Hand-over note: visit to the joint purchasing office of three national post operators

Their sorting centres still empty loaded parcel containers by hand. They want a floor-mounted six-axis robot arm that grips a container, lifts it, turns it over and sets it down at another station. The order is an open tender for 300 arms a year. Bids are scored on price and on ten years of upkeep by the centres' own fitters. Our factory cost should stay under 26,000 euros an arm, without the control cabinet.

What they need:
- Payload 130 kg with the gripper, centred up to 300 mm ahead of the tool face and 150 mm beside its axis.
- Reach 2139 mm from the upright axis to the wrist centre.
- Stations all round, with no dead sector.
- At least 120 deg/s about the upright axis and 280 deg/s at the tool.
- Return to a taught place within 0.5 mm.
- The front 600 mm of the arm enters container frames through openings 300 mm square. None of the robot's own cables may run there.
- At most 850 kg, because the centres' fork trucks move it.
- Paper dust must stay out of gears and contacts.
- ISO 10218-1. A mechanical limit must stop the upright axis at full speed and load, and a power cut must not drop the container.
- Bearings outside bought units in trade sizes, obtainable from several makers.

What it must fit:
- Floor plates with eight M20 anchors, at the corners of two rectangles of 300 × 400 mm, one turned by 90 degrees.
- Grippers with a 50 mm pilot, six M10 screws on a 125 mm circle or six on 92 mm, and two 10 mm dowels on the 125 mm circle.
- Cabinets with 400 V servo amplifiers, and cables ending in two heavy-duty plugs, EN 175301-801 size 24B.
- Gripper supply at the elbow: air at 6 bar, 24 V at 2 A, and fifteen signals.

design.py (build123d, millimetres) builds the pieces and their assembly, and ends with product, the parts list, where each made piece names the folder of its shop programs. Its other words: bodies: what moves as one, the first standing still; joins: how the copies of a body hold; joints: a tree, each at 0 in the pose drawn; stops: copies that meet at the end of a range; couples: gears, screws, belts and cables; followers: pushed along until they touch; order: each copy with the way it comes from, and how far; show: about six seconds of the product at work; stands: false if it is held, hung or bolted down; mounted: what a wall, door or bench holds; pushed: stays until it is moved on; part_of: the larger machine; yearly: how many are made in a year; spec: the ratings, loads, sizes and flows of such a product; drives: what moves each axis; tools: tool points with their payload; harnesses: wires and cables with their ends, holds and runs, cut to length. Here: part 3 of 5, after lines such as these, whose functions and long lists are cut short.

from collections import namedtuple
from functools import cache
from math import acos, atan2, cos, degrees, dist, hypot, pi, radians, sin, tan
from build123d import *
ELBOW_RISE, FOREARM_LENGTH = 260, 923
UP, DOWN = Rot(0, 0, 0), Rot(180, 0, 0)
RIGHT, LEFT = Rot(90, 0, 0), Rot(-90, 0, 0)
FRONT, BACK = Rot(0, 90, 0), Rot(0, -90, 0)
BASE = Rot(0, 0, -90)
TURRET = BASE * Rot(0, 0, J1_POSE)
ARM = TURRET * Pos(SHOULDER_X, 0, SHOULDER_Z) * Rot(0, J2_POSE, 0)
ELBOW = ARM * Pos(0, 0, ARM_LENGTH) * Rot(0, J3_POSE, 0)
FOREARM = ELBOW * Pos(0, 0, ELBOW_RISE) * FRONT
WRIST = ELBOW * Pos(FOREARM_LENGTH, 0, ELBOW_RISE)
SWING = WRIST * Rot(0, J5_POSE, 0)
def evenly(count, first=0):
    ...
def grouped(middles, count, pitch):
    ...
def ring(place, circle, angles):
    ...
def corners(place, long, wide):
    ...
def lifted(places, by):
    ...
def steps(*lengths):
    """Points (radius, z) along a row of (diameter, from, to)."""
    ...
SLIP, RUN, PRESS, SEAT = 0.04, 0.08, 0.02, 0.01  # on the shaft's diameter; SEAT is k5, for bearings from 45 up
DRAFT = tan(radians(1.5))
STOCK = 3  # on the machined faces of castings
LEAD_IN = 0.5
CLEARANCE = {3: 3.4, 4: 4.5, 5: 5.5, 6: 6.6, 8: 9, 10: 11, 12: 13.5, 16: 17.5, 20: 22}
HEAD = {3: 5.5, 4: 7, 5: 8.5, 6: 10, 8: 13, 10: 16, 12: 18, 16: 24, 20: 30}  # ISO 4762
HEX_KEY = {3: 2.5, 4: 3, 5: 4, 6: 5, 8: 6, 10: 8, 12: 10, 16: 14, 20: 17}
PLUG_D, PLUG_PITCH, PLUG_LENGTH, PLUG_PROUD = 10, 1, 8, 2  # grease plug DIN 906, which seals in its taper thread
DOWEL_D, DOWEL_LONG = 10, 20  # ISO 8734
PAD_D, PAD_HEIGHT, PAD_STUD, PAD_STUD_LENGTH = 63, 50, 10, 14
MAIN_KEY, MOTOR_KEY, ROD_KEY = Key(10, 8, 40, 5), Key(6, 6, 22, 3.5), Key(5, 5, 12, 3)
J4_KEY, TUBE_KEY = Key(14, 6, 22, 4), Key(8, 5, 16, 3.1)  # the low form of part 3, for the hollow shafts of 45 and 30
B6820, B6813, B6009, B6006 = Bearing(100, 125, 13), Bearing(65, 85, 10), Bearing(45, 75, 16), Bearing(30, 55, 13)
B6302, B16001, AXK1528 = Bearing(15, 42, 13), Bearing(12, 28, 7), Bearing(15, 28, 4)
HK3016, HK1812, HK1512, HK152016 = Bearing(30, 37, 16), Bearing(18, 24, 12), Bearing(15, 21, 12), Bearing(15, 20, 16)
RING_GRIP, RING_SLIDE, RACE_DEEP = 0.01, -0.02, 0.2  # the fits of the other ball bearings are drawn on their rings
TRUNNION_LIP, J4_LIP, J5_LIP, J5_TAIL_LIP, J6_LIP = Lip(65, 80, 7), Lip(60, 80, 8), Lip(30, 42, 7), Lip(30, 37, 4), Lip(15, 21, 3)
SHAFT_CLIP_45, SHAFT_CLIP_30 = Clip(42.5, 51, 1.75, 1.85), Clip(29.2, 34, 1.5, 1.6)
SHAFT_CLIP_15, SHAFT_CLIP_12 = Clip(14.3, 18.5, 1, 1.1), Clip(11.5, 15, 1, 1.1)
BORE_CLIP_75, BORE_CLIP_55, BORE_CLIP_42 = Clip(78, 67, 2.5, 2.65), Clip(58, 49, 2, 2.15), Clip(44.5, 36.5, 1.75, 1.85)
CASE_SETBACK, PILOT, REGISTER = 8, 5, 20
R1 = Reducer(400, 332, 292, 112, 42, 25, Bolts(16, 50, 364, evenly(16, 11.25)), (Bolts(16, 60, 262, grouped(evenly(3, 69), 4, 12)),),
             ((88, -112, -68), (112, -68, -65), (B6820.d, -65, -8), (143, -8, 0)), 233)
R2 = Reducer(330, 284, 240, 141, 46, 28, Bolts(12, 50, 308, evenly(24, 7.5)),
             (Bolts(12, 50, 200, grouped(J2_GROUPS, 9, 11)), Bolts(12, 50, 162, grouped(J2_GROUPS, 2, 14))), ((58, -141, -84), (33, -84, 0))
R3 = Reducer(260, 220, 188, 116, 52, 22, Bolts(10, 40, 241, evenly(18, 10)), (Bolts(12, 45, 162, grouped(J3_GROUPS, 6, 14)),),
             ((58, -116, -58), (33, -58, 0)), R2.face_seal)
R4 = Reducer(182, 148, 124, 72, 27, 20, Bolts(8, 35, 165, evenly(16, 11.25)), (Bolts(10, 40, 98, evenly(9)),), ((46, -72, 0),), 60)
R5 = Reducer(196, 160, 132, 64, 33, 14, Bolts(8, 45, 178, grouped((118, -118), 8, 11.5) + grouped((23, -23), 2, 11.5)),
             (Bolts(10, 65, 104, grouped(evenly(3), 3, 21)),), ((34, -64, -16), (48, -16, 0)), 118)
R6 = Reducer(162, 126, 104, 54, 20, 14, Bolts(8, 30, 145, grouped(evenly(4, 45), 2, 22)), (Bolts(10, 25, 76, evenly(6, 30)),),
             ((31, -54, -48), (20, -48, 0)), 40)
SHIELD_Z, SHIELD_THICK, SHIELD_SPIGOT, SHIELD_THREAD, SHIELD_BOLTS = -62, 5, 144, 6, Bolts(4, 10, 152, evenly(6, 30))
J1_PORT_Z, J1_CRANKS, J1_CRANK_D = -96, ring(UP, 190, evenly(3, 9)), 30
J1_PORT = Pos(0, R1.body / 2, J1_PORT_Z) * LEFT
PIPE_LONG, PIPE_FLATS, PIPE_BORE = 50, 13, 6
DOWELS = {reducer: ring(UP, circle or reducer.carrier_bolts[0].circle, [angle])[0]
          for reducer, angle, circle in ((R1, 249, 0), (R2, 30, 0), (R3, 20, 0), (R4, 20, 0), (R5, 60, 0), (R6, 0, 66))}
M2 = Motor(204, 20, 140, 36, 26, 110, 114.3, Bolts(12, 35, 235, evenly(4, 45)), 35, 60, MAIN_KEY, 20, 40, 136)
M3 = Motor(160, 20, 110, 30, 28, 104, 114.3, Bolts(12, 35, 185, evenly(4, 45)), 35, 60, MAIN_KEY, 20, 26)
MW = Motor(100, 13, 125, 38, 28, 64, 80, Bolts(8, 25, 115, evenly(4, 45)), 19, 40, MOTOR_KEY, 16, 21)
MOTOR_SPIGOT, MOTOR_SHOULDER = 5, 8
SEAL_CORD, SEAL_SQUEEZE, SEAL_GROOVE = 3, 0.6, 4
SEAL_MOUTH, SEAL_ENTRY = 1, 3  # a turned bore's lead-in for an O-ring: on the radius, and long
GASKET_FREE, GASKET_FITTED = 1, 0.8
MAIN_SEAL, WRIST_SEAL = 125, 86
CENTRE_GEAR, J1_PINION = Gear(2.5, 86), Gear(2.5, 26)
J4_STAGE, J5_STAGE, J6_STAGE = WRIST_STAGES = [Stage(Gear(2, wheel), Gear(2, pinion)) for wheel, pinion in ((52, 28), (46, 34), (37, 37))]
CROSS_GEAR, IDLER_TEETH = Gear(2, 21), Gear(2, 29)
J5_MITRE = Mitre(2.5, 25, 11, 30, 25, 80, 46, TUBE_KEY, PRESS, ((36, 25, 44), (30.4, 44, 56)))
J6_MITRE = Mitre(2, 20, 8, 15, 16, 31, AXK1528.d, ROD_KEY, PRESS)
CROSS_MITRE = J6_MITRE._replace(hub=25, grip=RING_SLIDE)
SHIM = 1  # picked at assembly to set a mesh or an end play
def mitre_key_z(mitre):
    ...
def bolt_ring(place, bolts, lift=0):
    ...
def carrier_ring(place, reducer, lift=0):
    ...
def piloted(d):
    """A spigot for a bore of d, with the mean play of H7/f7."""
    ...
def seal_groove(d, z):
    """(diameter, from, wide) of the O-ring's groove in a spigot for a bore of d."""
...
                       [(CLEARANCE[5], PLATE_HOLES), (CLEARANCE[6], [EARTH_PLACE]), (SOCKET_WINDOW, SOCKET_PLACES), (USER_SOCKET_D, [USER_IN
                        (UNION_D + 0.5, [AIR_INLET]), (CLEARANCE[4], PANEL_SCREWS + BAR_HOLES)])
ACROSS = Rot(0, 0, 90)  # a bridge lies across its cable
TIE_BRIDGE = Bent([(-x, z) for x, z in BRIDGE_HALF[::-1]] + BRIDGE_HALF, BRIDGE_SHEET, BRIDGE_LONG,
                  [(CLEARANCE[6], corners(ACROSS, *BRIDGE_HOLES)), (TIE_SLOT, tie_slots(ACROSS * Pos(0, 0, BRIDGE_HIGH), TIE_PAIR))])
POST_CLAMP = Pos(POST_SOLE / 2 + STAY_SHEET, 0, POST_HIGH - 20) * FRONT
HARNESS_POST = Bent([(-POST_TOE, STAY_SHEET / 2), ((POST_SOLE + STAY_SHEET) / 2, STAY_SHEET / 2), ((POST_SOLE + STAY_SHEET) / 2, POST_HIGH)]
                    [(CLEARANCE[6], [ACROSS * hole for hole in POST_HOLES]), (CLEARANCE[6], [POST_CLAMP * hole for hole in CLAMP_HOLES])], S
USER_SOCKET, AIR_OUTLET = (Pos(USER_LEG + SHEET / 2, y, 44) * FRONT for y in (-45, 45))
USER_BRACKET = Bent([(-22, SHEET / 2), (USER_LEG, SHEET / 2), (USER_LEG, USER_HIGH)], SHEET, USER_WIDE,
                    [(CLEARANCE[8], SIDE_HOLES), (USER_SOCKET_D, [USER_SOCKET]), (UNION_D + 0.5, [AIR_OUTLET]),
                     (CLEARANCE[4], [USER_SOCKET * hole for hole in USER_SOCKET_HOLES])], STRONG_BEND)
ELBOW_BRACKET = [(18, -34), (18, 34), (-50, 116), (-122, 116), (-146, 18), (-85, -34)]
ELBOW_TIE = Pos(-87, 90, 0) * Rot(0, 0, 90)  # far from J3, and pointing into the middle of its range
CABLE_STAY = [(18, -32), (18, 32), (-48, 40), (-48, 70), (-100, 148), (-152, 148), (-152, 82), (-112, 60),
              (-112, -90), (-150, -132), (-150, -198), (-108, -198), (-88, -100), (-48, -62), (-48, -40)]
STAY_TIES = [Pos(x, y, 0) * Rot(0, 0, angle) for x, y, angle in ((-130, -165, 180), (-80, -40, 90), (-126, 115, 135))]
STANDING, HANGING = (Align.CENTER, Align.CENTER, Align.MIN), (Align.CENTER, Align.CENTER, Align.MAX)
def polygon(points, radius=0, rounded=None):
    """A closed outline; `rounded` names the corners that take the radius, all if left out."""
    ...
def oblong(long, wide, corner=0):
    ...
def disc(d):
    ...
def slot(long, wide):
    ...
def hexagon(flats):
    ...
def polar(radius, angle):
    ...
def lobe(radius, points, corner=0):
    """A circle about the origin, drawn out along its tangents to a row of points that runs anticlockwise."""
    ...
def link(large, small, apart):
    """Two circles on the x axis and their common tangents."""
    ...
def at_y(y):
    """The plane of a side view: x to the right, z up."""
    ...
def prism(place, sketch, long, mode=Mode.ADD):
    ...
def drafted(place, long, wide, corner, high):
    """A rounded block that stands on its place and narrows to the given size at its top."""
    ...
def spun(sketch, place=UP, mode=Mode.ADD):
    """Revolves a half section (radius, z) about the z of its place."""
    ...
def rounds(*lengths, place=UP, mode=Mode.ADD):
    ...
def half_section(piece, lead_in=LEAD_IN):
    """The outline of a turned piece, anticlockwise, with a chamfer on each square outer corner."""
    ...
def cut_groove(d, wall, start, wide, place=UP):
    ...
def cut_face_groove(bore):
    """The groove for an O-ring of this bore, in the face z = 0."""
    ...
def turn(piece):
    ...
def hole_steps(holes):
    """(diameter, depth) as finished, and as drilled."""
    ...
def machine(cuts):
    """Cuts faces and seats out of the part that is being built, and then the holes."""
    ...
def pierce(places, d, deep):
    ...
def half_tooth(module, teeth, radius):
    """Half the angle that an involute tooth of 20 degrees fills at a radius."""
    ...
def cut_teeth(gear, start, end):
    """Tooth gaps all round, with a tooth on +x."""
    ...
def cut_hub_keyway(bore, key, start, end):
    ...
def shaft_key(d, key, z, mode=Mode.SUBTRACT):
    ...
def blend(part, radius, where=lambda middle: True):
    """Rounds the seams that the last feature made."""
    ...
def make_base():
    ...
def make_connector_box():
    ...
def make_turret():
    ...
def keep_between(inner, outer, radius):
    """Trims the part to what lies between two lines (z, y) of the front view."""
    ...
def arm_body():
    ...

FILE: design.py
@cache
def arm_room():
    """The cored hollow between the hubs"""
    with BuildPart() as room:
        prism(at_y(-40) * Pos(0, 465), oblong(2 * (WAIST - ARM_WALL), 550, 40), 140)
        keep_between([(z, y - ARM_WALL) for z, y in ARM_INNER], [(z, y + ARM_WALL) for z, y in TROUGH_FLOOR], 40)
        for z in ARM_WINDOWS:
            rounds((ARM_WINDOW_D, 0, 80), place=Pos(0, -105, z) * LEFT)
    return room.part


def make_lower_arm():
    with BuildPart() as arm:
        add(arm_body())
        add(arm_room(), mode=Mode.SUBTRACT)
        machine(ARM_CUTS)
        prism(Pos(0, ARM_PARTING_Y, GATE_FLAT - HUB2_R), oblong(60, 60), -5, Mode.SUBTRACT)
    return arm.part


def case_outline(x, half, corner):
    """A section of the elbow's gear case; roof and belly fall away from the middle."""
    drop = half * DRAFT
    square = [(half, drop - half), (half, half - drop), (-half, half - drop), (-half, drop - half)]
    return Plane.YZ.offset(x) * Pos(0, ELBOW_RISE) * polygon([*square[:2], (0, half), *square[2:], (0, -half)], corner, square)


def web_outline(y):
    """The elbow's barrel, and the breast that sweeps up from it to the gear case."""
    less = abs(y) * DRAFT
    radius, chin = BARREL_R + 2 - less, radians(-50)
    front, back = (CASE_FRONT - 1 - less, 135), (CASE_BACK + 6, 146 - less)
    with BuildSketch() as sketch:
        with BuildLine():
            ThreePointArc((0, radius), (-radius, 0), polar(radius, chin))
            Spline(polar(radius, chin), (192 - less, 15), front, tangents=((-sin(chin), cos(chin)), (0, 1)))
            Polyline(front, (front[0], 200), (back[0], 200), back, (0, radius))
        make_face()
    return at_y(y) * sketch.sketch


def cove_outline(y):
    """The cove from the barrel's top up the gear case's back."""
    back, top = CASE_BACK - STOCK, BARREL_R + 3 - abs(y) * DRAFT
    toe, head = back - TOP_COVE - 5, top + TOP_COVE + 5
    return at_y(y) * polygon([(toe, top - 5), (CASE_BACK, top - 5), (CASE_BACK, head), (back, head), (back, top), (toe, top)], TOP_COVE, [(back, top)])


@cache
def elbow_body():
    with BuildPart() as body:
        loft([web_outline(y) for y in (WEB_Y, 0, SHROUD_Y)], ruled=True)
        fillet(body.edges().group_by(Axis.Y)[-1].sort_by(SortBy.LENGTH)[-2:], 12)
        # the J3 motor lies behind a shroud
        step = M3.frame / 2 + 24
        loft([at_y(y) * polygon([(-200, -200), (250, -200), (250, SHROUD_FOOT + lean), (step + lean, SHROUD_FOOT + lean), (step + lean, 220), (-200, 220)], 10)
              for y, lean in ((BARREL_Y[1], 0), (120, 4))], ruled=True, mode=Mode.SUBTRACT)
        spun(polygon([(0, -20), (BARREL_R - 0.5, -20), (BARREL_R - 1.5, STOCK), (0, STOCK)]), J3_SKIRT)
        loft([case_outline(*row) for row in CASE_ROWS])
        blend(body, 3, lambda middle: abs(middle.Y) > 70 and middle.X > 100)
        # pads on the roof and the two sides
        for place, (long, wide), high in ((EQUIPMENT_PAD, EQUIPMENT_SIZE, 80), (ELBOW_BRIDGE * Pos(0, -1), (60, 102), 22)):
            prism(place * Pos(0, 0, STOCK), oblong(long, wide, 6), -high)
        drafted(ELBOW_RIGHT * Pos(0, 0, -30), 40, 72, 8, 30 + STOCK)
        drafted(ELBOW_LEFT * Pos(-20, 0, -30), 84, 72, 8, 30 + STOCK)
        # posts of the two J3 stop pads and the zero block
        prism(DOWN_STOP * Pos(-3, -18), oblong(60, 100, 14), -36)
        prism(BACK_STOP * Pos(0, -6), oblong(66, 76, 14), -55)
        prism(ELBOW_ZERO * Pos(0, 0, ZERO_SEAT), oblong(ZERO_BLOCK[0] + 4, ZERO_BLOCK[1] + 12, 5), -52)
        # coves lead the forearm's moments into the barrel: on a gusset under the J4 motor, beside that motor, and round the shroud
        back, (long, wide, high) = CASE_BACK - STOCK, GUSSET
        prism(Pos(back + long / 2, wide / 2, GUSSET_Z), oblong(long, wide), high)
        fillet(body.edges().sort_by_distance((back, BARREL_Y[1], GUSSET_Z + high / 2))[0], SIDE_COVE)
        loft([cove_outline(y) for y in (WEB_Y, 0)], ruled=True)
        fillet(body.edges().sort_by_distance((step, BARREL_Y[1], SHROUD_FOOT))[0], SHROUD_COVE)
    return body.part


@cache
def elbow_rooms():
    """The wrist gears' room, the J3 reducer's room, and the hollow of the breast."""
    back, front = (x - CASE_FRONT for x in GEAR_ROOM)
    mouth, turns = FOREARM_SPIGOT / 2 - STOCK, [(GEAR_ROOM_D / 2, back), (GEAR_ROOM_D / 2, front)]
    with BuildPart() as rooms:
        spun(polygon([(0, back), *turns, (mouth, front), (mouth, STOCK), (0, STOCK)]), ELBOW_FACE)
        # the larger cove, in front, backs the forearm's threads
        for end, radius in enumerate(GEAR_ROOM_COVES):
            fillet(rooms.edges().filter_by(GeomType.CIRCLE).group_by(SortBy.RADIUS)[-1].sort_by(Axis.X)[end], radius)
        rounds((TAIL_ROOM_D, back - TAIL_ROOM, back), place=ELBOW_FACE)
        for seat in WRIST_MOTOR_SEATS:
            rounds((MW.spigot - 14, -25, STOCK), place=seat)
        rounds((M3.spigot - 2 * STOCK, J3_SEAT.position.Y - BARREL_Y[1], -J3_ROOM), (R3.body - 2 * STOCK, -J3_ROOM, STOCK),
               (R3.flange - 2, STOCK, J3_SEAT.position.Y - BARREL_Y[0] + STOCK), place=J3_SEAT)
        # the hollow opens toward the J3 motor
        front = [(168, 5), (200, 115)]
        prism(at_y(2), polygon([(140, 5), *front, (84, 115), (128, 58)], 8), 46)
        prism(at_y(SHROUD_Y - 16), polygon([(120, 5), *front, (120, 115)], 8), SHROUD_Y - 18)
        prism(Pos(90, 47, 60) * FRONT, oblong(90, 34, 8), 36)
    return rooms.part


def make_elbow_housing():
    with BuildPart() as elbow:
        add(elbow_body())
        add(elbow_rooms(), mode=Mode.SUBTRACT)
        machine(ELBOW_CUTS)
    return elbow.part


def forearm_section(stock=0):
    """Half the forearm's wall; with stock, as it is cast."""
    bore, seat = FOREARM_D / 2 - FOREARM_WALL, J4_OUTPUT_X - R4.long - 2
    shoulder, flange = ROOT_BEARING_X + B6009.wide, CASE_FRONT + FOREARM_FLANGE
    root = steps((piloted(FOREARM_SPIGOT) + 2 * stock, FOREARM_START - stock, CASE_FRONT - stock), (FOREARM_FLANGE_D + 2 * stock, CASE_FRONT - stock, flange + stock))
    back, front = FOREARM_WEB
    web = steps((B6009.d - 2 * stock, front, back))
    coves, hollow = [(R4.body / 2 - 5, front), (bore, back)], [(bore, 262)]
    inside = [*steps((R4.body - 2 * stock, FOREARM_END + stock, seat)), (coves[0][0], seat), coves[0], *web, coves[1], *hollow, (33, shoulder + 14), (33, shoulder),
              *steps((B6009.d - 2 * stock, shoulder, FOREARM_START - stock))]
    (r0, z0), (r1, z1) = FOREARM_SKIN[:2]
    skin = [(r0 + stock * (r1 - r0) / (z1 - z0), z0 + stock), *FOREARM_SKIN[1:-1], (FOREARM_SKIN[-1][0], FOREARM_END + stock)]
    with BuildSketch() as sketch:
        add(polygon([*root, *skin, *inside], 30, hollow))
        for points, radius in ((skin[1:-1], 90), (coves, 10)):
            fillet([v for v in sketch.vertices() if any(dist((v.X, v.Y), p) < 0.001 for p in points)], radius)
    return sketch.sketch


def make_forearm():
    with BuildPart() as forearm:
        spun(forearm_section())
        for start in (FOREARM_START, FOREARM_WEB[1] - J4_LIP.wide):
            rounds((J4_LIP.d, start, start + J4_LIP.wide), mode=Mode.SUBTRACT)
        circles = forearm.edges().filter_by(GeomType.CIRCLE)
        web_mouth = circles.filter_by_position(Axis.Z, FOREARM_WEB[1] - 0.1, FOREARM_WEB[1] + 0.1).sort_by(SortBy.RADIUS)[0]
        rims = [*circles.group_by(SortBy.RADIUS)[-1], circles.group_by(Axis.Z)[-1].sort_by(SortBy.RADIUS)[-1]]
        chamfer([*circles.group_by(Axis.Z)[0], web_mouth, *rims], LEAD_IN)
        with Locations(Pos(0, 0, FOREARM_END)):
            Cone(R4.body / 2, R4.body / 2 + SEAL_MOUTH, SEAL_ENTRY, align=HANGING, mode=Mode.SUBTRACT)
        cut_groove(BORE_CLIP_75.groove, B6009.d, ROOT_BEARING_X - BORE_CLIP_75.slot, BORE_CLIP_75.slot)
        d, start, wide = seal_groove(FOREARM_SPIGOT, FOREARM_SEAL_X)
        cut_groove(d, FOREARM_SPIGOT, start, wide)
        machine(FOREARM_HOLES)
    return forearm.part


@cache
def wrist_body():
    back, rim = NECK_X + NECK_FLANGE + 2, ADAPTER_D / 2
    flare = [(NECK_D / 2, -135), (54, back)]
    with BuildPart() as body:
        spun(polygon([(0, 0), (NECK_D / 2, 0), *flare, (rim - NECK_CHAMFER, back), *steps((ADAPTER_D, back - NECK_CHAMFER, NECK_X - STOCK)), (0, NECK_X - STOCK)], 80, flare[:1]), FRONT)
        turns = [(HEAD_FLANGE_D / 2, -19), (HEAD_R, -12)]
        spun(polygon([(0, J5_CARRIER_Y - STOCK), (HEAD_FLANGE_D / 2, J5_CARRIER_Y - STOCK), *turns, (HEAD_R, HEAD_Y + 2 * STOCK), (0, HEAD_Y + 2 * STOCK)], 5, turns), LEFT * Rot(0, 0, 45))
        blend(body, 3)
    return body.part


@cache
def wrist_room():
    with BuildPart() as room:
        rounds((NECK_BORE, NECK_X - STOCK, -19), (48, -19, 0), place=FRONT)
        rounds((J5_SPIGOT - 2 * STOCK, J5_CARRIER_Y - STOCK, 16), (TRUNNION_SPIGOT - 2 * STOCK, 16, HEAD_Y + 2 * STOCK), place=LEFT)
    return room.part


def make_wrist_housing():
    with BuildPart() as housing:
        add(wrist_body())
        add(wrist_room(), mode=Mode.SUBTRACT)
        machine(WRIST_CUTS)
        cut_groove(NECK_SPOT_D, ADAPTER_D, NECK_X + NECK_FLANGE, 4, FRONT)
    return housing.part


@cache
def swing_body():
    end, apex = J6_SEAT.position.X, 2 * CROSS_PITCH
    outside = STOCK - RING_FACE.position.Y
    with BuildPart() as cheek:
        loft([Pos(18, -38, 0) * FRONT * disc(RING_D - 8), Pos(end - 3, 0, 0) * FRONT * disc(HAND_D - 6)], ruled=True)
        lean = RING_D * DRAFT
        keep_between([(-RING_D, -FORK_Y - 1 - lean), (0, -FORK_Y - 1), (RING_D, -FORK_Y - 1 - lean)], [(-RING_D, -outside), (RING_D, -outside)], 0)
    with BuildPart() as body:
        shoulder = (HAND_D / 2, 120)
        spun(polygon([(0, 86), (36, 86), shoulder, (HAND_D / 2 - 2, end + STOCK), (0, end + STOCK)], 12, [shoulder]), FRONT)
        # the ring round the J5 reducer, and the leg that holds the J6 gears
        spun(polygon([(0, FORK_Y), (RING_D / 2, FORK_Y), (RING_D / 2, outside), (0, outside)], 5, [(RING_D / 2, FORK_Y)]), RIGHT)
        add(cheek.part)
        loft([at_y(FORK_Y) * lobe(LEG_R + 1, [(end - 1, -69), (end - 1, 69)], 8),
              at_y(LEG_Y + STOCK) * lobe(LEG_R, [(end - 1, -37), (end - 1, 37)], 30)], ruled=True)
        rounds((62, -FORK_Y - 4, FORK_Y + 1), place=Pos(apex, 0, 0) * LEFT)
        prism(at_y(LEG_Y + STOCK), oblong(400, 400), LEG_Y + STOCK + outside, Mode.INTERSECT)
    return body.part


@cache
def swing_rooms():
    end, apex = J6_SEAT.position.X, 2 * CROSS_PITCH
    with BuildPart() as rooms:
        rounds((R5.body - 2 * STOCK, FORK_Y - 1, 90), place=RIGHT)
        rounds((72, FORK_Y, LEG_Y + STOCK), place=LEFT)
        rounds((R6.body - 2 * STOCK, -18, STOCK), place=J6_SEAT)
        prism(at_y(CROSS_BEARINGS_Y[0] - 3) * Pos(apex + 10, 0), slot(68, 48), 54)
    return rooms.part


def make_swing_housing():
    with BuildPart() as housing:
        add(swing_body())
        add(swing_rooms(), mode=Mode.SUBTRACT)
        machine(SWING_CUTS)
        cut_groove(BORE_CLIP_42.groove, B6302.d, CROSS_TOP, BORE_CLIP_42.slot, LOWER_CROSS)
    return housing.part


# ================================================================ turned pieces and gears
def turned_piece(piece, cuts=()):
    with BuildPart() as part:
        turn(piece)
        machine(cuts)
    return part.part


def keyed_gear(blank, gear, teeth, key, keyway):
    with BuildPart() as part:
        turn(blank)
        cut_hub_keyway(round(2 * blank.inside[0][0]), key, 0, keyway)
        cut_teeth(gear, *teeth)
    return part.part

def make_wrist_cover():
    return turned_piece(WRIST_COVER, WRIST_COVER_CUTS)


def make_tool_flange():
    return turned_piece(TOOL_FLANGE, TOOL_FLANGE_CUTS)


def make_cable_tube():
    return turned_piece(CABLE_TUBE, CABLE_TUBE_CUTS)


def make_guide_tube():
    return turned_piece(GUIDE_TUBE)


def make_wrist_adapter():
    return turned_piece(ADAPTER, ADAPTER_CUTS)


def make_trunnion():
    return turned_piece(TRUNNION, TRUNNION_CUTS)


def make_idler_stud():
    return turned_piece(IDLER_STUD)


def make_spacer():
    return turned_piece(SPACER)


def make_nose_sleeve():
    return turned_piece(NOSE_SLEEVE)


def make_cross_spacer():
    return turned_piece(CROSS_SPACER)


def make_distance_ring():
    return turned_piece(DISTANCE_RING)


def make_thrust_collar():
    return turned_piece(THRUST_COLLAR)


def make_pinion_washer():
    return turned_piece(PINION_WASHER)


def make_centre_gear():
    with BuildPart() as gear:
        turn(CENTRE_WHEEL)
        machine(CENTRE_GEAR_CUTS)
        cut_teeth(CENTRE_GEAR, 0, CENTRE_GEAR_WIDE)
    return gear.part


def make_j1_pinion():
    return keyed_gear(J1_PINION_BLANK, J1_PINION, J1_PINION_TEETH, MAIN_KEY, J1_PINION_SEAT)


def make_wrist_pinion(stage, teeth):
    return keyed_gear(pinion_blank(stage.pinion, teeth), stage.pinion, teeth, MOTOR_KEY, PINION_KEYWAY)


def make_j4_wheel():
    return keyed_gear(J4_WHEEL, J4_STAGE.wheel, (0, WHEEL_WIDE), J4_KEY, J4_HUB)


def make_j5_wheel():
    return keyed_gear(J5_WHEEL, J5_STAGE.wheel, (0, WHEEL_WIDE), TUBE_KEY, WHEEL_WIDE)


def make_j6_wheel():
    return keyed_gear(J6_WHEEL, J6_STAGE.wheel, (0, J6_WHEEL_WIDE), ROD_KEY, J6_WHEEL_WIDE)


def make_cross_shaft():
    with BuildPart() as shaft:
        turn(CROSS_SHAFT)
        shaft_key(B6302.bore, ROD_KEY, CROSS_KEY)
        cut_teeth(CROSS_GEAR, *CROSS_TEETH)
    return shaft.part


def make_idler_gear():
    with BuildPart() as gear:
        turn(IDLER_GEAR)
        cut_teeth(IDLER_TEETH, 0, IDLER_WIDE)
    return gear.part


def make_j4_shaft():
    with BuildPart() as shaft:
        turn(J4_SHAFT)
        for z in J4_KEYS:
            shaft_key(B6009.bore, J4_KEY, z)
    return shaft.part


def shafting(d, start, end):
    """The outside (radius, z) of a length of ground shafting, with a lead-in for seals, needles and hubs at each end."""
    less, long = SHAFT_ENTRY
    return [(d / 2 - less, start), *steps((d, start + long, end - long)), (d / 2 - less, end)]


def make_j5_shaft():
    with BuildPart() as shaft:
        spun(polygon(shafting(J5_MITRE.bore, 0, J5_SHAFT_LONG) + steps((J5_SHAFT_BORE, J5_SHAFT_LONG, 0))))
        machine(J5_SHAFT_SEATS)
        for seat in J5_SHAFT_SEATS:  # the drills' points
            d, deep = hole_steps(seat)[1]
            with Locations(*lifted(seat.places, -deep)):
                Cone(0, d / 2, 0.3 * d, align=HANGING, mode=Mode.SUBTRACT)
        for z in J5_GROOVES:
            cut_groove(SHAFT_CLIP_30.groove, J5_MITRE.bore, z, SHAFT_CLIP_30.slot)
        for z in J5_KEYS:
            shaft_key(J5_MITRE.bore, TUBE_KEY, z)
    return shaft.part


def make_j6_shaft():
    with BuildPart() as shaft:
        spun(polygon([(0, 0), *shafting(J6_MITRE.bore, 0, J6_SHAFT_LONG), (0, J6_SHAFT_LONG)]))
        for z in J6_GROOVES:
            cut_groove(SHAFT_CLIP_15.groove, J6_MITRE.bore, z, SHAFT_CLIP_15.slot)
        for z in J6_KEYS:
            shaft_key(J6_MITRE.bore, ROD_KEY, z)
    return shaft.part


def make_stop_pin():
    return turned_piece(STOP_PIN)


# ================================================================ milled pieces
def make_zero_block():
    """It sits in a milled slot, and guides the J3 zero pin into the lower arm's rim."""
    with BuildPart() as block:
        prism(UP, oblong(ZERO_BLOCK[0], ZERO_BLOCK[1] + RING_SLIDE), ZERO_BLOCK[2])
        machine(ZERO_BLOCK_CUTS)
    return block.part


def make_stop_holder():
    with BuildPart() as holder:
        prism(Pos(0, 0, -HOLDER_FEET), oblong(*HOLDER[:2]), HOLDER[2] + HOLDER_FEET)
        machine(HOLDER_CUTS)
    return holder.part


def make_stop_dog():
    with BuildPart() as dog:
        prism(UP, oblong(DOG_WIDE, DOG_LONG), DOG_TOP)
        machine(DOG_CUTS)
    return dog.part


# ================================================================ sheet pieces
def flat(outline, *cut_outs):
    """A flat outline less its cut-outs, each a sketch with its places."""
    with BuildSketch() as sketch:
        add(outline)
        for shape, places in cut_outs:
            with Locations(*places):
                add(shape, mode=Mode.SUBTRACT)
    return sketch.sketch


def plate(sketch, thick):
    with BuildPart() as part:
        prism(UP, sketch, thick)
    return part.part


def folded(points, thick, wide, inner):
    """A strip along the middle line (x, z), bent to the inner radius."""
    ways = [(Vector(b) - Vector(a)).normalized() for a, b in zip(points, points[1:])]
    lefts = [Vector(-way.Y, way.X) * thick / 2 for way in ways]
    shifts = [lefts[0], *(a + b for a, b in zip(lefts, lefts[1:])), lefts[-1]]
    with BuildSketch() as section:
        add(polygon([Vector(p) + s for p, s in zip(points, shifts)] + [Vector(p) - s for p, s in zip(points, shifts)][::-1]))
        for point, before, after in zip(points[1:], ways, ways[1:]):
            for side, radius in ((1, inner), (-1, inner + thick)):
                fillet(section.vertices().sort_by_distance(Vector(point) + (after - before) * side * thick / 2)[0], radius)
    extrude(Plane.XZ * section.sketch, wide / 2, both=True)


def box_cover_outline():
    return flat(oblong(*BOX_COVER), (disc(CLEARANCE[6]), BOX_COVER_HOLES))


def make_box_cover():
    return plate(box_cover_outline(), SHEET)


def make_box_cover_gasket():
    return plate(flat(box_cover_outline(), (oblong(*SIDE_WINDOW), [UP])), GASKET_FREE)


def lid_outline(board_hole):
    return flat(oblong(*LID), (disc(CLEARANCE[6]), LID_HOLES), (disc(board_hole), BOARD_HOLES))


def make_battery_lid():
    return plate(lid_outline(CLEARANCE[3]), SHEET)


def make_lid_gasket():
    """It lines the whole lid, so that the board's spacers seal their screws on it."""
    return plate(lid_outline(3.2), GASKET_FREE)


def make_duct_gasket():
    return plate(flat(oblong(*DUCT_GASKET), (oblong(*DUCT_WINDOW), [UP])), GASKET_FREE)


def make_plate_gasket():
    middle = Pos(PLATE_WINDOW_X, 0, 0)
    return plate(flat(middle * oblong(PLATE_HIGH + 2 * PLATE_WINDOW_X, BOX_WIDE, 4), (oblong(*PLATE_WINDOW), [middle]), (disc(CLEARANCE[5]), PLATE_HOLES)), GASKET_FREE)


def gear_cover_outline():
    return flat(link(LEG_R, LEG_END_R + 1, 2 * CROSS_PITCH), (disc(CLEARANCE[4]), GEAR_COVER_HOLES))


def make_gear_cover():
    with BuildPart() as cover:
        prism(UP, gear_cover_outline(), GEAR_COVER_THICK)
        machine(GEAR_COVER_CUTS)
    return cover.part


def make_gear_cover_gasket():
    return plate(flat(gear_cover_outline(), (link(B6813.d / 2, LEG_ROOM[1] / 2, 2 * CROSS_PITCH), [UP])), GASKET_FREE)


def make_elbow_bracket():
    return plate(flat(polygon(ELBOW_BRACKET, 8), (disc(CLEARANCE[8]), SIDE_HOLES), (slot(*TIE_SLOT), tie_slots(ELBOW_TIE, TIE_PAIR))), STAY_SHEET)


def make_cable_stay():
    return plate(flat(polygon(CABLE_STAY, 8), (disc(CLEARANCE[8]), SIDE_HOLES), (disc(PLUG_D + 6), [SIDE_PLUG]),
                      (slot(*TIE_SLOT), [place for spot in STAY_TIES for place in tie_slots(spot)])), STAY_SHEET)


def make_encoder_board():
    return plate(flat(oblong(*BOARD), (disc(3.2), BOARD_HOLES), (disc(CELL_PEG_D), [cell * peg for cell in CELLS for peg in CELL_PEGS])), BOARD_THICK)


def cut_out(size):
    """A round hole, a slot (long, wide) or a window (long, wide, corner)."""
    return disc(size) if not isinstance(size, tuple) else slot(*size) if len(size) == 2 else oblong(*size)


def bent_piece(sheet):
    with BuildPart() as part:
        folded(sheet.line, sheet.thick, sheet.wide, sheet.bend * sheet.thick)
        for size, places in sheet.cut_outs:
            extrude([place * cut_out(size).face() for place in places], sheet.thick + 0.5, both=True, mode=Mode.SUBTRACT)
    return part.part


def make_connector_plate():
    return bent_piece(CONNECTOR_PLATE)


def make_tie_bridge():
    return bent_piece(TIE_BRIDGE)


def make_harness_post():
    return bent_piece(HARNESS_POST)


def make_user_bracket():
    return bent_piece(USER_BRACKET)


# ================================================================ bought units
def race_d(reducer):
    return SHIELD_SPIGOT if reducer is R5 else reducer.carrier + (reducer.body - reducer.carrier) * 0.6


def race_wide(reducer):
    return (reducer.long - 2) // 6


def case_back(reducer):
    return SHIELD_Z if reducer is R5 else 4 - reducer.long


def main_bearing_places(reducer):
    return [Pos(0, 0, -CASE_SETBACK - 6 - race_wide(reducer)), Pos(0, 0, J1_PORT_Z + 6 if reducer is R1 else 4 - reducer.long)]


def make_reducer_case(reducer):
    front, rear = (place.position.Z for place in main_bearing_places(reducer))
    back, shoulder = case_back(reducer), rear + race_wide(reducer)
    flange = (-reducer.front - reducer.thick, -reducer.front)
    with BuildPart() as case:
        turn(Turned(steps((piloted(reducer.body), back, flange[0]), (reducer.flange, *flange), (piloted(reducer.body), flange[1], -CASE_SETBACK)),
                    steps((race_d(reducer), back, shoulder), (reducer.carrier + 2, shoulder, front), (race_d(reducer), front, -CASE_SETBACK)),
                    () if reducer is R1 else (seal_groove(reducer.body, case_seal_z(reducer)),)))
        pierce(bolt_ring(UP, reducer.case_bolts, flange[1]), CLEARANCE[reducer.case_bolts.size], reducer.thick)
        if reducer is R1:
            pierce([J1_PORT], PLUG_D, PLUG_LENGTH + 1)
        if reducer is R5:
            pierce(shield_screws(0), SHIELD_BOLTS.size, SHIELD_THREAD)
    return case.part


def shield_screws(lift):
    return bolt_ring(Pos(0, 0, SHIELD_Z) * DOWN, SHIELD_BOLTS, lift)


def make_sleeve(bore, d, wide):
    with BuildPart() as sleeve:
        spun(polygon(steps((d, 0, wide), (bore, wide, 0))))
    return sleeve.part


def make_main_bearing(reducer):
    return make_sleeve(piloted(reducer.carrier) + RUN, race_d(reducer), race_wide(reducer))


def make_output_seal(reducer):
    """A lip seal, drawn free: the lip is smaller than the carrier, the rim larger than the case."""
    inner, outer, top = (reducer.carrier - SEAL_SQUEEZE) / 2, (race_d(reducer) + SEAL_SQUEEZE) / 2, -CASE_SETBACK
    with BuildPart() as seal:
        spun(polygon([(inner, top - 5), (inner + 1, top - 5), (inner + 2.5, top - 1.5), (outer - 1.5, top - 1.5), (outer - 1.5, top - 6), (outer, top - 6), (outer, top), (inner + 1.5, top)]))
    return seal.part


def make_lip_seal(lip):
    """Drawn free, with its open side, which faces the grease, on z = 0."""
    inner, outer, wall = (lip.bore - SEAL_SQUEEZE) / 2, (lip.d + SEAL_SQUEEZE / 2) / 2, (lip.d - lip.bore) / 8
    with BuildPart() as seal:
        spun(polygon([(inner, 0), (inner + wall, 0), (inner + 2 * wall, lip.wide - wall), (outer - wall, lip.wide - wall), (outer - wall, 0),
                      (outer, 0), (outer, lip.wide), (inner + wall, lip.wide)]))
    return seal.part


def make_needle_bearing(bearing):
    """The drawn cup and its needles as one sleeve"""
    return make_sleeve(bearing.bore + SLIP, bearing.d, bearing.wide)


def make_reducer_carrier(reducer):
    """The output carrier with its cranks and cycloid discs as one body"""
    with BuildPart() as carrier:
        turn(Turned(steps((piloted(reducer.carrier), -reducer.long, 0))))
        if reducer is R5:  # screwed through from behind, and centred by a spigot
            spun(polygon(half_section(Turned(steps((piloted(J5_SPIGOT), -1, PILOT)), steps((reducer.bore[-1][0], -1, PILOT))))))
            pierce(carrier_ring(UP, reducer), CLEARANCE[10], reducer.long)
            pierce(carrier_ring(UP, reducer, -J5_BOLT_GRIP), 17.5, reducer.long)
        else:
            pierce(carrier_ring(UP, reducer), reducer.carrier_bolts[0].size, carrier_thread(reducer))
        if reducer is R1:
            pierce(bolt_ring(Pos(0, 0, -reducer.long) * DOWN, TUBE_BOLTS), TUBE_BOLTS.size, 14)
            with Locations(Pos(0, 0, -reducer.long)):
                Cone(TUBE_FOOT_D / 2 + SEAL_MOUTH, TUBE_FOOT_D / 2, SEAL_ENTRY, align=STANDING, mode=Mode.SUBTRACT)
            pierce(J1_CRANKS, J1_CRANK_D, 6 - J1_PORT_Z)
            pierce([crank * BACK for crank in lifted(J1_CRANKS, J1_PORT_Z)], PLUG_D, 60)
        pierce([DOWELS[reducer]], DOWEL_D, DOWEL_LONG / 2)
        cut_face_groove(reducer.face_seal)
        rounds(*reducer.bore, mode=Mode.SUBTRACT)
    return carrier.part


def make_j5_shield():
    """The J5 reducer's end shield, which bears the outer end of its input shaft."""
    back = -R5.long
    with BuildPart() as shield:
        rim, nose = SHIELD_Z - SHIELD_THICK, SHIELD_Z + 1.5
        turn(Turned(steps((142, back - 7, rim), (R5.body - 1, rim, SHIELD_Z), (SHIELD_SPIGOT + RING_SLIDE, SHIELD_Z, nose)),
                    steps((R5.bore[0][0], back - 7, back - 1), (R5.carrier + 6, back - 1, nose))))
        pierce(ring(Pos(0, 0, back), 84, evenly(6)), 26, 8)
        pierce(shield_screws(SHIELD_THICK), CLEARANCE[SHIELD_BOLTS.size], SHIELD_THICK)
    return shield.part


def carrier_thread(reducer):
    return 2 * reducer.carrier_bolts[0].size


def make_j1_input():
    """The hollow sun gear; its origin is the face that bears the centre gear."""
    with BuildPart() as sleeve:
        turn(Turned(steps((B6820.bore, J1_INPUT_FOOT, J1_INPUT_FOOT + B6820.wide), (106, J1_INPUT_FOOT + B6820.wide, -55), (123, -55, -12), (140, -12, 0), (100 - SLIP, 0, PILOT - 1)),
                    steps((88, J1_INPUT_FOOT, PILOT - 1))))
        pierce(bolt_ring(UP, CENTRE_BOLTS), CENTRE_BOLTS.size, 11.5)
    return sleeve.part


def make_input_gear(long):
    """The J2 or J3 reducer's input gear, bored for the motor's shaft."""
    socket = M2.shaft_long - MOTOR_SHOULDER + 2
    with BuildPart() as gear:
        turn(Turned(steps((56, 0, socket + 10), (31, socket + 10, long)), steps((M2.shaft, 0, socket), (CLEARANCE[8], socket, INPUT_SCREW_Z), (15, INPUT_SCREW_Z, long))))
        cut_hub_keyway(M2.shaft, MAIN_KEY, 0, socket)
    return gear.part


def make_j4_input():
    hub, long = J4_SOCKET_DEEP + 4, J4_OUTPUT_X - 12 - J4_SOCKET_X
    with BuildPart() as gear:
        turn(Turned(steps((54, 0, 2), (J4_LIP.bore, 2, hub - 4), (44, hub + 6, long)), steps((J4_JOURNAL - 2 * PRESS, 0, J4_SOCKET_DEEP), (34, J4_SOCKET_DEEP, long))))
        cut_hub_keyway(B6009.bore, J4_KEY, 0, J4_SOCKET_DEEP)
    return gear.part


def make_input_shaft(mitre, start, d, end, *grooves):
    """The J5 or J6 reducer's keyed input shaft, which runs in the unit's own bearings; measured from the mitre gear's apex."""
    with BuildPart() as shaft:
        turn(Turned(steps((mitre.bore, start, mitre.back), (d - RUN, mitre.back, end)), grooves=grooves))
        shaft_key(mitre.bore, mitre.key, mitre_key_z(mitre), Mode.ADD)
    return shaft.part


def make_mitre_gear(mitre):
    """Ground spiral teeth drawn straight"""
    r, slant = mitre.module * mitre.teeth / 2, cos(pi / 4)
    toe = 1 - mitre.face * slant / r
    flank = []
    for rise in (k * mitre.module for k in (-1.25, -0.5, 0.2, 1.05)):
        angle = half_tooth(mitre.module, mitre.teeth / slant, r / slant + rise) / slant
        flank.append(((r + rise * slant) / (r - rise * slant), angle))
    tooth = [(spread, -angle) for spread, angle in flank] + flank[::-1]
    root, tip = ((r + k * mitre.module * slant, r - k * mitre.module * slant) for k in (-1.6, 1))
    with BuildPart() as gear:
        loft([Pos(0, 0, z) * polygon([polar(z * spread, radians(middle) + angle) for middle in evenly(mitre.teeth) for spread, angle in tooth])
              for z in (r / 2, mitre.back + 1)], ruled=True)
        bore = (mitre.bore - mitre.grip) / 2
        spun(polygon([(bore, mitre.front), (root[0] * toe, mitre.front), (tip[0] * toe, tip[1] * toe), tip, root, (mitre.hub / 2, root[1]),
                      (mitre.hub / 2, mitre.back), (bore, mitre.back)]), mode=Mode.INTERSECT)
        cut_hub_keyway(mitre.bore, mitre.key, 0, mitre.back)
        if mitre.reliefs:
            rounds(*mitre.reliefs, mode=Mode.SUBTRACT)
    return gear.part


def motor_outline(motor, relieved):
    """The square frame; behind the flange its corners are relieved for the screws."""
    with BuildSketch() as sketch:
        Rectangle(motor.frame, motor.frame)
        chamfer(sketch.vertices(), motor.frame // 16)
        if relieved:
            inner = motor.bolts.circle * cos(pi / 4) - HEAD[motor.bolts.size] - 6
            with GridLocations(inner + 80, inner + 80, 2, 2):
                RectangleRounded(80, 80, HEAD[motor.bolts.size] / 2 + 2, mode=Mode.SUBTRACT)
    return sketch.sketch


def power_socket(motor):
    return Pos(motor.frame / 2 + motor.socket, 0, 22 - motor.stator) * FRONT


def encoder_socket(motor):
    return Pos(motor.encoder_d / 2 + 12, 0, -motor.stator - motor.brake - motor.encoder / 2) * FRONT


def motor_seal(motor):
    return WRIST_SEAL if motor is MW else MAIN_SEAL


def make_motor_stator(motor):
    with BuildPart() as stator:
        prism(UP, motor_outline(motor, False), -motor.flange)
        prism(UP, motor_outline(motor, True), -motor.stator)
        spun(polygon(half_section(Turned(steps((piloted(motor.spigot), -1, MOTOR_SPIGOT))))))
        prism(power_socket(motor) * Pos(0, 0, -13), oblong(motor.socket_d + 3, motor.socket_d + 3, 4), 12 - motor.socket)
        rounds((motor.socket_d, -13, 0), place=power_socket(motor))
        pierce(bolt_ring(UP, motor.bolts), CLEARANCE[motor.bolts.size], motor.flange)
        rounds((motor.shaft + 5, -motor.stator, 12 - motor.stator), (motor.frame * 0.55 + 1, 12 - motor.stator, -motor.flange), (motor.shaft + 5, -motor.flange, MOTOR_SPIGOT), mode=Mode.SUBTRACT)
        cut_face_groove(motor_seal(motor))
    return stator.part


def shaft_screw(motor):
    return 6 if motor is MW else 8


def make_motor_rotor(motor):
    journal, tail = motor.shaft + 5 - RUN, -motor.stator - motor.brake
    with BuildPart() as rotor:
        rounds((10, tail - 10, tail + 14), (motor.frame * 0.55, tail + 14, tail + 20), (journal, tail + 20, 14 - motor.stator), (motor.frame * 0.55, 14 - motor.stator, -motor.flange - 0.1),
               (journal, -motor.flange - 0.1, MOTOR_SHOULDER), (motor.shaft - PRESS, MOTOR_SHOULDER, motor.shaft_long))
        shaft_key(motor.shaft, motor.key, (MOTOR_SHOULDER + motor.shaft_long) / 2, Mode.ADD)
        pierce([Pos(0, 0, motor.shaft_long)], shaft_screw(motor), SHAFT_THREAD)
    return rotor.part


def make_motor_brake(motor):
    back = -motor.stator - motor.brake
    with BuildPart() as brake:
        prism(Pos(0, 0, back), disc(motor.brake_d) if motor.brake_d else motor_outline(motor, True), motor.brake)
        rounds((12, back, back + 13), (motor.frame * 0.55 + 2, back + 13, back + 21), (motor.shaft + 7, back + 21, -motor.stator), mode=Mode.SUBTRACT)
    return brake.part


def make_motor_encoder(motor):
    front = -motor.stator - motor.brake
    with BuildPart() as encoder:
        rounds((motor.encoder_d, front - motor.encoder, front))
        fillet(encoder.edges().sort_by(Axis.Z)[0], 4)
        rounds((16, -14, 0), place=encoder_socket(motor))
        rounds((motor.encoder_d - 10, front - motor.encoder + 4, front - 16), (11, front - 16, front), mode=Mode.SUBTRACT)
    return encoder.part


def race(bearing, play, gap):
    """The line (radius, z) between the rings; the row of balls is drawn as a rib of the outer ring"""
    land = bearing.bore + 0.32 * (bearing.d - bearing.bore)
    start, end = bearing.wide / 3 + play, bearing.wide * 2 / 3 - play
    return steps((land + 2 * gap, 0, start), (land + 2 * (play - RACE_DEEP), start, end), (land + 2 * gap, end, bearing.wide))


def make_inner_ring(bearing, grip=RING_GRIP):
    with BuildPart() as part:
        spun(polygon(race(bearing, 0, 0) + steps((bearing.bore - grip, bearing.wide, 0))))
    return part.part


def make_outer_ring(bearing, grip=RING_GRIP):
    with BuildPart() as part:
        spun(polygon(race(bearing, 0.02, 0.3) + steps((bearing.d + grip, bearing.wide, 0))))
    return part.part


def make_clip(clip):
    with BuildPart() as part:
        spun(polygon(steps((clip.groove, 0, clip.thick), (clip.rim, clip.thick, 0))))
        prism(Pos(-clip.groove / 2, 0, 0), oblong(clip.groove / 2, 3), clip.thick, Mode.SUBTRACT)
    return part.part


def make_key(key):
    return plate(slot(key.long, key.wide), key.high)


def make_dowel():
    return turned_piece(Turned(steps((DOWEL_D + SEAT, 0, DOWEL_LONG))))


def make_o_ring(bore):
    with BuildPart() as seal:
        Torus((bore + SEAL_CORD) / 2, SEAL_CORD / 2)
    return seal.part

@cache
def make_screw(size, long):
    with BuildPart() as screw:
        rounds((size, -long, 0), (HEAD[size], 0, size))
        rims = screw.edges().filter_by(GeomType.CIRCLE).sort_by(Axis.Z)
        chamfer([rims[0], rims[-1]], min(0.6, size / 10))
        prism(Pos(0, 0, size), hexagon(HEX_KEY[size]), -0.55 * size, Mode.SUBTRACT)
    return screw.part


def make_nut(size, flats, high):
    return plate(flat(hexagon(flats), (disc(size), [UP])), high)


def make_grease_plug():
    """The taper of 1 in 16 is drawn straight"""
    with BuildPart() as plug:
        rounds((PLUG_D, -PLUG_LENGTH, 0))
        prism(UP, hexagon(5), -4, Mode.SUBTRACT)
    return plug.part


def make_drain_pipe():
    with BuildPart() as pipe:
        prism(UP, hexagon(PIPE_FLATS), PIPE_LONG)
        rounds((PLUG_D, -PLUG_LENGTH, 0))
        rounds((PIPE_BORE, -PLUG_LENGTH, PIPE_LONG - PLUG_LENGTH), (PLUG_D, PIPE_LONG - PLUG_LENGTH, PIPE_LONG), mode=Mode.SUBTRACT)
    return pipe.part


def make_set_screw(size, long):
    with BuildPart() as screw:
        rounds((size, -long, 0))
        chamfer(screw.edges().filter_by(GeomType.CIRCLE), 0.6)
        prism(UP, hexagon(size / 2), -0.4 * size, Mode.SUBTRACT)
    return screw.part


def make_stop_pad():
    with BuildPart() as pad:
        rounds((PAD_STUD, -PAD_STUD_LENGTH, 0), (PAD_D, 0, PAD_HEIGHT))
        fillet(pad.edges().filter_by(GeomType.CIRCLE).sort_by(Axis.Z)[-1], 6)
    return pad.part


def make_clamp_half():
    long, wide, high = CLAMP
    mouths = [(CLAMP_BORE / 2 + 3, -long / 2), *steps((CLAMP_BORE, 5 - long / 2, long / 2 - 5)), (CLAMP_BORE / 2 + 3, long / 2)]
    with BuildPart() as half:
        prism(UP, oblong(long, wide, 3), high)
        spun(polygon([(0, -long / 2), *mouths, (0, long / 2)]), FRONT, Mode.SUBTRACT)
        pierce(lifted(CLAMP_HOLES, high), CLEARANCE[6], high)
    return half.part


def make_earth_bar():
    """Its clamping screws are left out"""
    with BuildPart() as bar:
        prism(UP, oblong(*BAR_SIZE[:2]), BAR_SIZE[2])
        pierce([Pos(x, 0, BAR_SIZE[2]) for x in grouped([0], BAR_WAYS, BAR_PITCH)], 5.5, 10)
        pierce([EARTH_BAR.inverse() * hole * DOWN for hole in BAR_HOLES], 4, BAR_THREAD)
    return bar.part


def make_panel_socket():
    long, wide, _ = SOCKET_WINDOW
    with BuildPart() as socket:
        prism(UP, oblong(*SOCKET_FLANGE), 4)
        prism(UP, oblong(long + 2, wide + 2, 6), SOCKET_HIGH)
        prism(UP, oblong(long - 2, wide - 2, 4), -SHEET - 1)
        prism(Pos(0, 0, SOCKET_HIGH), oblong(long - 6, wide - 6, 3), -12, Mode.SUBTRACT)
        for x in (-40, 40):
            rounds((6, -wide / 2 - 5, wide / 2 + 5), place=Pos(x, 0, 12) * RIGHT)
        pierce(corners(Pos(0, 0, 4), *SOCKET_HOLES), CLEARANCE[4], 4)
    return socket.part


def make_air_union():
    with BuildPart() as union:
        prism(UP, hexagon(27), 6)
        rounds((UNION_D, -UNION_LONG, 0), (20, 0, 18))
        rounds((6, -UNION_LONG, 2), (12, 2, 18), mode=Mode.SUBTRACT)
    return union.part


def make_user_socket():
    with BuildPart() as socket:
        prism(UP, oblong(38, 38, 4), 4)
        rounds((USER_SOCKET_D - 1, -SHEET - 1, 0), (26, 0, 18))
        pierce([Pos(0, 0, 18)], 20, 10)
        pierce(lifted(USER_SOCKET_HOLES, 4), CLEARANCE[4], 4)
    return socket.part


# ================================================================ where the pieces stand
def meshed(wheel, wheel_gear, pinion, pinion_gear):
    """The pinion's place, turned about its axis until its teeth fall into the wheel's gaps."""
    seen = [(a.inverse() * b).position for a, b in ((wheel, pinion), (pinion, wheel))]
    from_wheel, from_pinion = (degrees(atan2(v.Y, v.X)) for v in seen)
    same_way = Plane(wheel).z_dir.dot(Plane(pinion).z_dir)
    return pinion * Rot(0, 0, from_pinion + (180 + same_way * from_wheel * wheel_gear.teeth) / pinion_gear.teeth)


def mitred(driver, driven, mitre):
    """The driven mitre gear's place, turned until its teeth fall into the driver's gaps."""
    ahead = Pos(0, 0, 1)
    seen = [(a.inverse() * b * ahead).position for a, b in ((driver, driven), (driven, driver))]
    return driven * Rot(0, 0, sum(degrees(atan2(v.Y, v.X)) for v in seen) + 180 / mitre.teeth)


def on(frame, places):
    return [frame * place for place in places]


def along(place, z):
    return place * Pos(0, 0, z)


def facing(place, z, lip):
    """The place of a lip seal that lies from z onward, with the grease beyond it."""
    return along(place, z + lip.wide) * DOWN


def case_screws(output, reducer):
    return bolt_ring(output, reducer.case_bolts, -reducer.front)


def motor_screws(place, motor):
    return bolt_ring(place * Pos(0, 0, -motor.flange) * DOWN, motor.bolts)


J1, J2, J3 = BASE * J1_OUTPUT, TURRET * J2_OUTPUT, ELBOW * J3_OUTPUT
J4, J5, J6 = along(FOREARM, J4_OUTPUT_X), SWING * J5_OUTPUT, SWING * J6_OUTPUT
J1_MOTOR = TURRET * J1_MOTOR_SEAT * Rot(0, 0, 90) * DOWN
J2_MOTOR = TURRET * J2_MOTOR_SEAT * Rot(0, 0, 90) * DOWN
J3_MOTOR = ELBOW * J3_MOTOR_SEAT * Rot(0, 0, 180) * DOWN
WRIST_MOTORS = [ELBOW * seat * Rot(0, 0, angle) * DOWN for seat, angle in zip(WRIST_MOTOR_SEATS, (90, 90, 0))]
CENTRE = along(TURRET, CENTRE_GEAR_Z)
J1_ROTOR = meshed(CENTRE, CENTRE_GEAR, J1_MOTOR, J1_PINION)
WRIST_ROTORS = [meshed(FOREARM, stage.wheel, motor, stage.pinion) for stage, motor in zip(WRIST_STAGES, WRIST_MOTORS)]
J5_SHAFT_ENDS = [along(FOREARM, J5_SHAFT_X) * DOWN, along(FOREARM, J5_SHAFT_END)]
MITRE_DRIVER = along(FOREARM, FOREARM_LENGTH) * DOWN
J5_INPUT = mitred(MITRE_DRIVER, WRIST * RIGHT, J5_MITRE)
UPPER_SHAFT = mitred(MITRE_DRIVER, WRIST * LEFT, J6_MITRE)
IDLER_AXLE = along(meshed(UPPER_SHAFT, CROSS_GEAR, SWING * IDLER, IDLER_TEETH), CROSS_GEAR_Y)
LOWER_SHAFT = meshed(IDLER_AXLE, IDLER_TEETH, SWING * LOWER_CROSS, CROSS_GEAR)
J6_INPUT = mitred(LOWER_SHAFT, SWING * J6_APEX, J6_MITRE)
COVER = along(SWING * RING_FACE, R5.thick)
TOOL = along(J6, -PILOT)
STOP = BASE * STOP_SEAT
PANEL, LID_PLACE, *COVER_PLACES = lifted(on(BASE, [BOX_BACK, BOX_TOP, *BOX_SIDES]), GASKET_FITTED)
BONDS = [BASE * along(BASE_BOND, BOX_WALL), ARM * ARM_BOND]
EARTH_STUD = PANEL * EARTH_PLACE * DOWN
BAR = PANEL * EARTH_BAR * DOWN
CLAMP_SEATS = [BASE * FLOOR_CLAMP, TURRET * POST_FOOT * ACROSS * POST_CLAMP]
CLAMPS = lifted(CLAMP_SEATS, CLAMP[2])
USER_OUTLET = ELBOW * ELBOW_LEFT * along(USER_SOCKET, -SHEET)
STAY = ELBOW * along(ELBOW_LEFT, SHEET)
SOCKET_SCREWS = on(PANEL, PANEL_SCREWS) + on(USER_OUTLET, USER_SOCKET_HOLES)
AIR_UNIONS = [PANEL * AIR_INLET, ELBOW * ELBOW_LEFT * along(AIR_OUTLET, -SHEET)]
IN_FACE = Pos(0, 0, (SEAL_SQUEEZE - SEAL_CORD) / 2)
PLUGS = {"turret": on(TURRET, TURRET_PLUGS), "lower arm": on(ARM, ARM_PLUGS), "elbow": on(ELBOW, ELBOW_PLUGS) + on(FOREARM, FOREARM_PLUGS),
         "wrist": [along(FOREARM, ADAPTER_X) * ADAPTER_PLUG, WRIST * HEAD_PLUG],
         "hand": [along(COVER, COVER_HIGH), SWING * SWING_PLUG, SWING * along(LEG_FACE, GASKET_FITTED) * GEAR_COVER_PLUG],
         "base": [along(J1 * J1_PORT, PIPE_LONG)]}
# each dowel's place, and the copy that it is driven into
PINNED = [(J4 * DOWELS[R4], "J4 reducer carrier-1"), (WRIST * J5_OUTPUT * DOWELS[R5], "J5 reducer carrier-1"),
          (TURRET * J1_OUTPUT * DOWELS[R1], "J1 reducer carrier-1"), (ARM * ARM_J2 * DOWELS[R2], "J2 reducer carrier-1"),
          (ARM * ARM_J3 * DOWELS[R3], "J3 reducer carrier-1"), (J6 * DOWELS[R6], "J6 reducer carrier-1"),
          (ELBOW * ELBOW_FACE * FOREARM_DOWEL, "Forearm-1"), (along(FOREARM, ADAPTER_X + ADAPTER_LONG) * NECK_DOWEL, "Wrist adapter-1")]
BOARD_PLACE = BASE * along(BOX_TOP, -BOARD_SPACER) * DOWN

if __name__ == "__main__":
    box_cover = make_box_cover()
    box_cover_gasket = make_box_cover_gasket()
    cross_shaft = make_cross_shaft()
    cross_spacer = make_cross_spacer()
    mitre_nut = make_nut(*MITRE_NUT)
    thrust_collar = make_thrust_collar()
    tie_bridge = make_tie_bridge()
    j1_main_bearing = make_main_bearing(R1)
    j1_output_seal = make_output_seal(R1)
    j2_main_bearing = make_main_bearing(R2)
    j3_main_bearing = make_main_bearing(R3)
    j4_main_bearing = make_main_bearing(R4)
    j5_main_bearing = make_main_bearing(R5)
    j6_main_bearing = make_main_bearing(R6)
    wrist_stator = make_motor_stator(MW)
    wrist_rotor = make_motor_rotor(MW)
    wrist_brake = make_motor_brake(MW)
    wrist_encoder = make_motor_encoder(MW)
    small_mitre_gear = make_mitre_gear(J6_MITRE)
    cross_mitre_gear = make_mitre_gear(CROSS_MITRE)
    nose_bearing_inner_ring = make_inner_ring(B6006)
    nose_bearing_outer_ring = make_outer_ring(B6006, RING_SLIDE)
    cross_bearing_inner_ring = make_inner_ring(B6302, RING_SLIDE)
    cross_bearing_outer_ring = make_outer_ring(B6302)
    rod_bearing = make_needle_bearing(HK1512)
    pinion_bearing = make_needle_bearing(HK1812)
    thrust_bearing = make_sleeve(AXK1528.bore + RUN, AXK1528.d, AXK1528.wide)
    j4_shaft_seal = make_lip_seal(J4_LIP)
    j4_key = make_key(J4_KEY)
    tube_key = make_key(TUBE_KEY)
    rod_key = make_key(ROD_KEY)
    shaft_ring_30 = make_clip(SHAFT_CLIP_30)
    shaft_ring_15 = make_clip(SHAFT_CLIP_15)
    motor_seal_part = make_o_ring(MAIN_SEAL)
    wrist_motor_seal = make_o_ring(WRIST_SEAL)
    arm_hub_seal = make_o_ring(R2.face_seal)
    dowel = make_dowel()
    shim = make_sleeve(15.1, 21, SHIM)
    thrust_shim = make_sleeve(15.1, AXK1528.d, SHIM)
    stop_pad = make_stop_pad()
    stop_buffer = plate(disc(BUFFER_D), BUFFER_LONG)
    grease_plug = make_grease_plug()
    clamp_half = make_clamp_half()
    panel_socket = make_panel_socket()
    user_socket = make_user_socket()
    air_union = make_air_union()
    union_nut = make_nut(UNION_D, 27, 5)
    floor_washer = make_sleeve(21, 37, FLOOR_WASHER)
    socket_nut = make_nut(4, 7, 3.2)
    earth_nut = make_nut(6, 10, EARTH_NUT)
    clamp_nut = make_nut(6, 10, EARTH_NUT)
    earth_washer = make_sleeve(6.4, 11, EARTH_WASHER)
    forearm_washer = make_sleeve(13, 24, FOREARM_WASHER)
    board_spacer = make_sleeve(3.2, 6, BOARD_SPACER)
    board_nut = make_nut(3, 5.5, 2.4)
    assembly = Compound(children=[
        BASE * make_base(),  # Base-1
        BASE * make_connector_box(),  # Connector box-1
        BASE * DUCT_FACE * make_duct_gasket(),  # Duct gasket-1
        PANEL * make_connector_plate(),  # Connector plate-1
        BASE * BOX_BACK * make_plate_gasket(),  # Plate gasket-1
        *[place * box_cover for place in COVER_PLACES],  # Box cover
        *[place * box_cover_gasket for place in on(BASE, BOX_SIDES)],  # Box cover gasket
        LID_PLACE * make_battery_lid(),  # Battery lid-1
        BASE * BOX_TOP * make_lid_gasket(),  # Lid gasket-1
        BOARD_PLACE * make_encoder_board(),  # Encoder board-1
        TURRET * make_turret(),  # Turret-1
        ARM * make_lower_arm(),  # Lower arm-1
        ELBOW * make_elbow_housing(),  # Elbow housing-1
        FOREARM * make_forearm(),  # Forearm-1
        along(FOREARM, ADAPTER_X) * make_wrist_adapter(),  # Wrist adapter-1
        WRIST * make_wrist_housing(),  # Wrist housing-1
        SWING * make_swing_housing(),  # Swing housing-1
        COVER * make_wrist_cover(),  # Wrist cover-1
        SWING * along(LEG_FACE, GASKET_FITTED) * make_gear_cover(),  # Gear cover-1
        SWING * LEG_FACE * make_gear_cover_gasket(),  # Gear cover gasket-1
        TOOL * make_tool_flange(),  # Tool flange-1
        along(TURRET, TUBE_Z) * make_cable_tube(),  # Cable tube-1
        along(TURRET, TUBE_Z + TUBE_LONG) * make_guide_tube(),  # Guide tube-1
        CENTRE * make_centre_gear(),  # Centre gear-1
        along(J1_ROTOR, MOTOR_SHOULDER) * make_j1_pinion(),  # J1 pinion-1
        along(J1_ROTOR, MOTOR_SHOULDER + J1_PINION_SEAT) * make_pinion_washer(),  # Pinion washer-1
        along(WRIST_ROTORS[0], MOTOR_SHOULDER) * make_wrist_pinion(J4_STAGE, J4_PINION_TEETH),  # J4 pinion-1
        along(FOREARM, J4_WHEEL_X) * make_j4_wheel(),  # J4 wheel-1
        along(FOREARM, J4_SHAFT_X) * make_j4_shaft(),  # J4 shaft-1
        along(WRIST_ROTORS[1], MOTOR_SHOULDER) * make_wrist_pinion(J5_STAGE, J5_PINION_TEETH),  # J5 pinion-1
        along(FOREARM, J5_WHEEL_X) * make_j5_wheel(),  # J5 wheel-1
        along(FOREARM, J5_SHAFT_X) * make_j5_shaft(),  # J5 shaft-1
        along(WRIST_ROTORS[2], MOTOR_SHOULDER) * make_wrist_pinion(J6_STAGE, J6_PINION_TEETH),  # J6 pinion-1
        along(FOREARM, J6_WHEEL_X) * make_j6_wheel(),  # J6 wheel-1
        along(FOREARM, J6_SHAFT_X) * make_j6_shaft(),  # J6 shaft-1
        WRIST * LEFT * make_trunnion(),  # Trunnion-1
        UPPER_SHAFT * cross_shaft,  # Cross shaft-1
        LOWER_SHAFT * cross_shaft,  # Cross shaft-2
        IDLER_AXLE * make_idler_gear(),  # Idler gear-1
        IDLER_AXLE * make_idler_stud(),  # Idler stud-1
        *[place * cross_spacer for place in (UPPER_SHAFT, LOWER_SHAFT)],  # Cross spacer
        *[place * DOWN * mitre_nut for place in lifted((UPPER_SHAFT, LOWER_SHAFT), CROSS_MITRE.front)],  # Mitre nut
        along(FOREARM, NOSE_END_X) * make_spacer(),  # Spacer-1
        along(FOREARM, NOSE_BEARING_X + B6006.wide) * make_nose_sleeve(),  # Nose sleeve-1
        along(FOREARM, ROD_BEARINGS_X[1] + HK1512.wide) * make_distance_ring(),  # Distance ring-1
        *[place * thrust_collar for place in J5_SHAFT_ENDS],  # Thrust collar
        ELBOW * ELBOW_ZERO * make_zero_block(),  # Zero block-1
        STOP * make_stop_holder(),  # Stop holder-1
        STOP * make_stop_dog(),  # Stop dog-1
        TURRET * PIN_BOSS * make_stop_pin(),  # Stop pin-1
        TURRET * TURRET_BRIDGE * ACROSS * tie_bridge,  # Tie bridge-1
        ARM * ARM_BRIDGES[0] * ACROSS * tie_bridge,  # Tie bridge-2
        ARM * ARM_BRIDGES[1] * ACROSS * tie_bridge,  # Tie bridge-3
        ELBOW * ELBOW_BRIDGE * ACROSS * tie_bridge,  # Tie bridge-4
        TURRET * POST_FOOT * ACROSS * make_harness_post(),  # Harness post-1
        ELBOW * ELBOW_RIGHT * make_elbow_bracket(),  # Elbow bracket-1
        ELBOW * ELBOW_LEFT * make_user_bracket(),  # User bracket-1
        STAY * make_cable_stay(),  # Cable stay-1
        J1 * make_reducer_case(R1),  # J1 reducer case-1
        TURRET * J1_OUTPUT * make_reducer_carrier(R1),  # J1 reducer carrier-1
        *[place * j1_main_bearing for place in on(J1, main_bearing_places(R1))],  # J1 main bearing
        *[place * j1_output_seal for place in (J1, along(J1, case_back(R1) - CASE_SETBACK) * DOWN)],  # J1 output seal
        J1 * J1_PORT * make_drain_pipe(),  # Drain pipe-1
        J2 * make_reducer_case(R2),  # J2 reducer case-1
        ARM * ARM_J2 * make_reducer_carrier(R2),  # J2 reducer carrier-1
        *[place * j2_main_bearing for place in on(J2, main_bearing_places(R2))],  # J2 main bearing
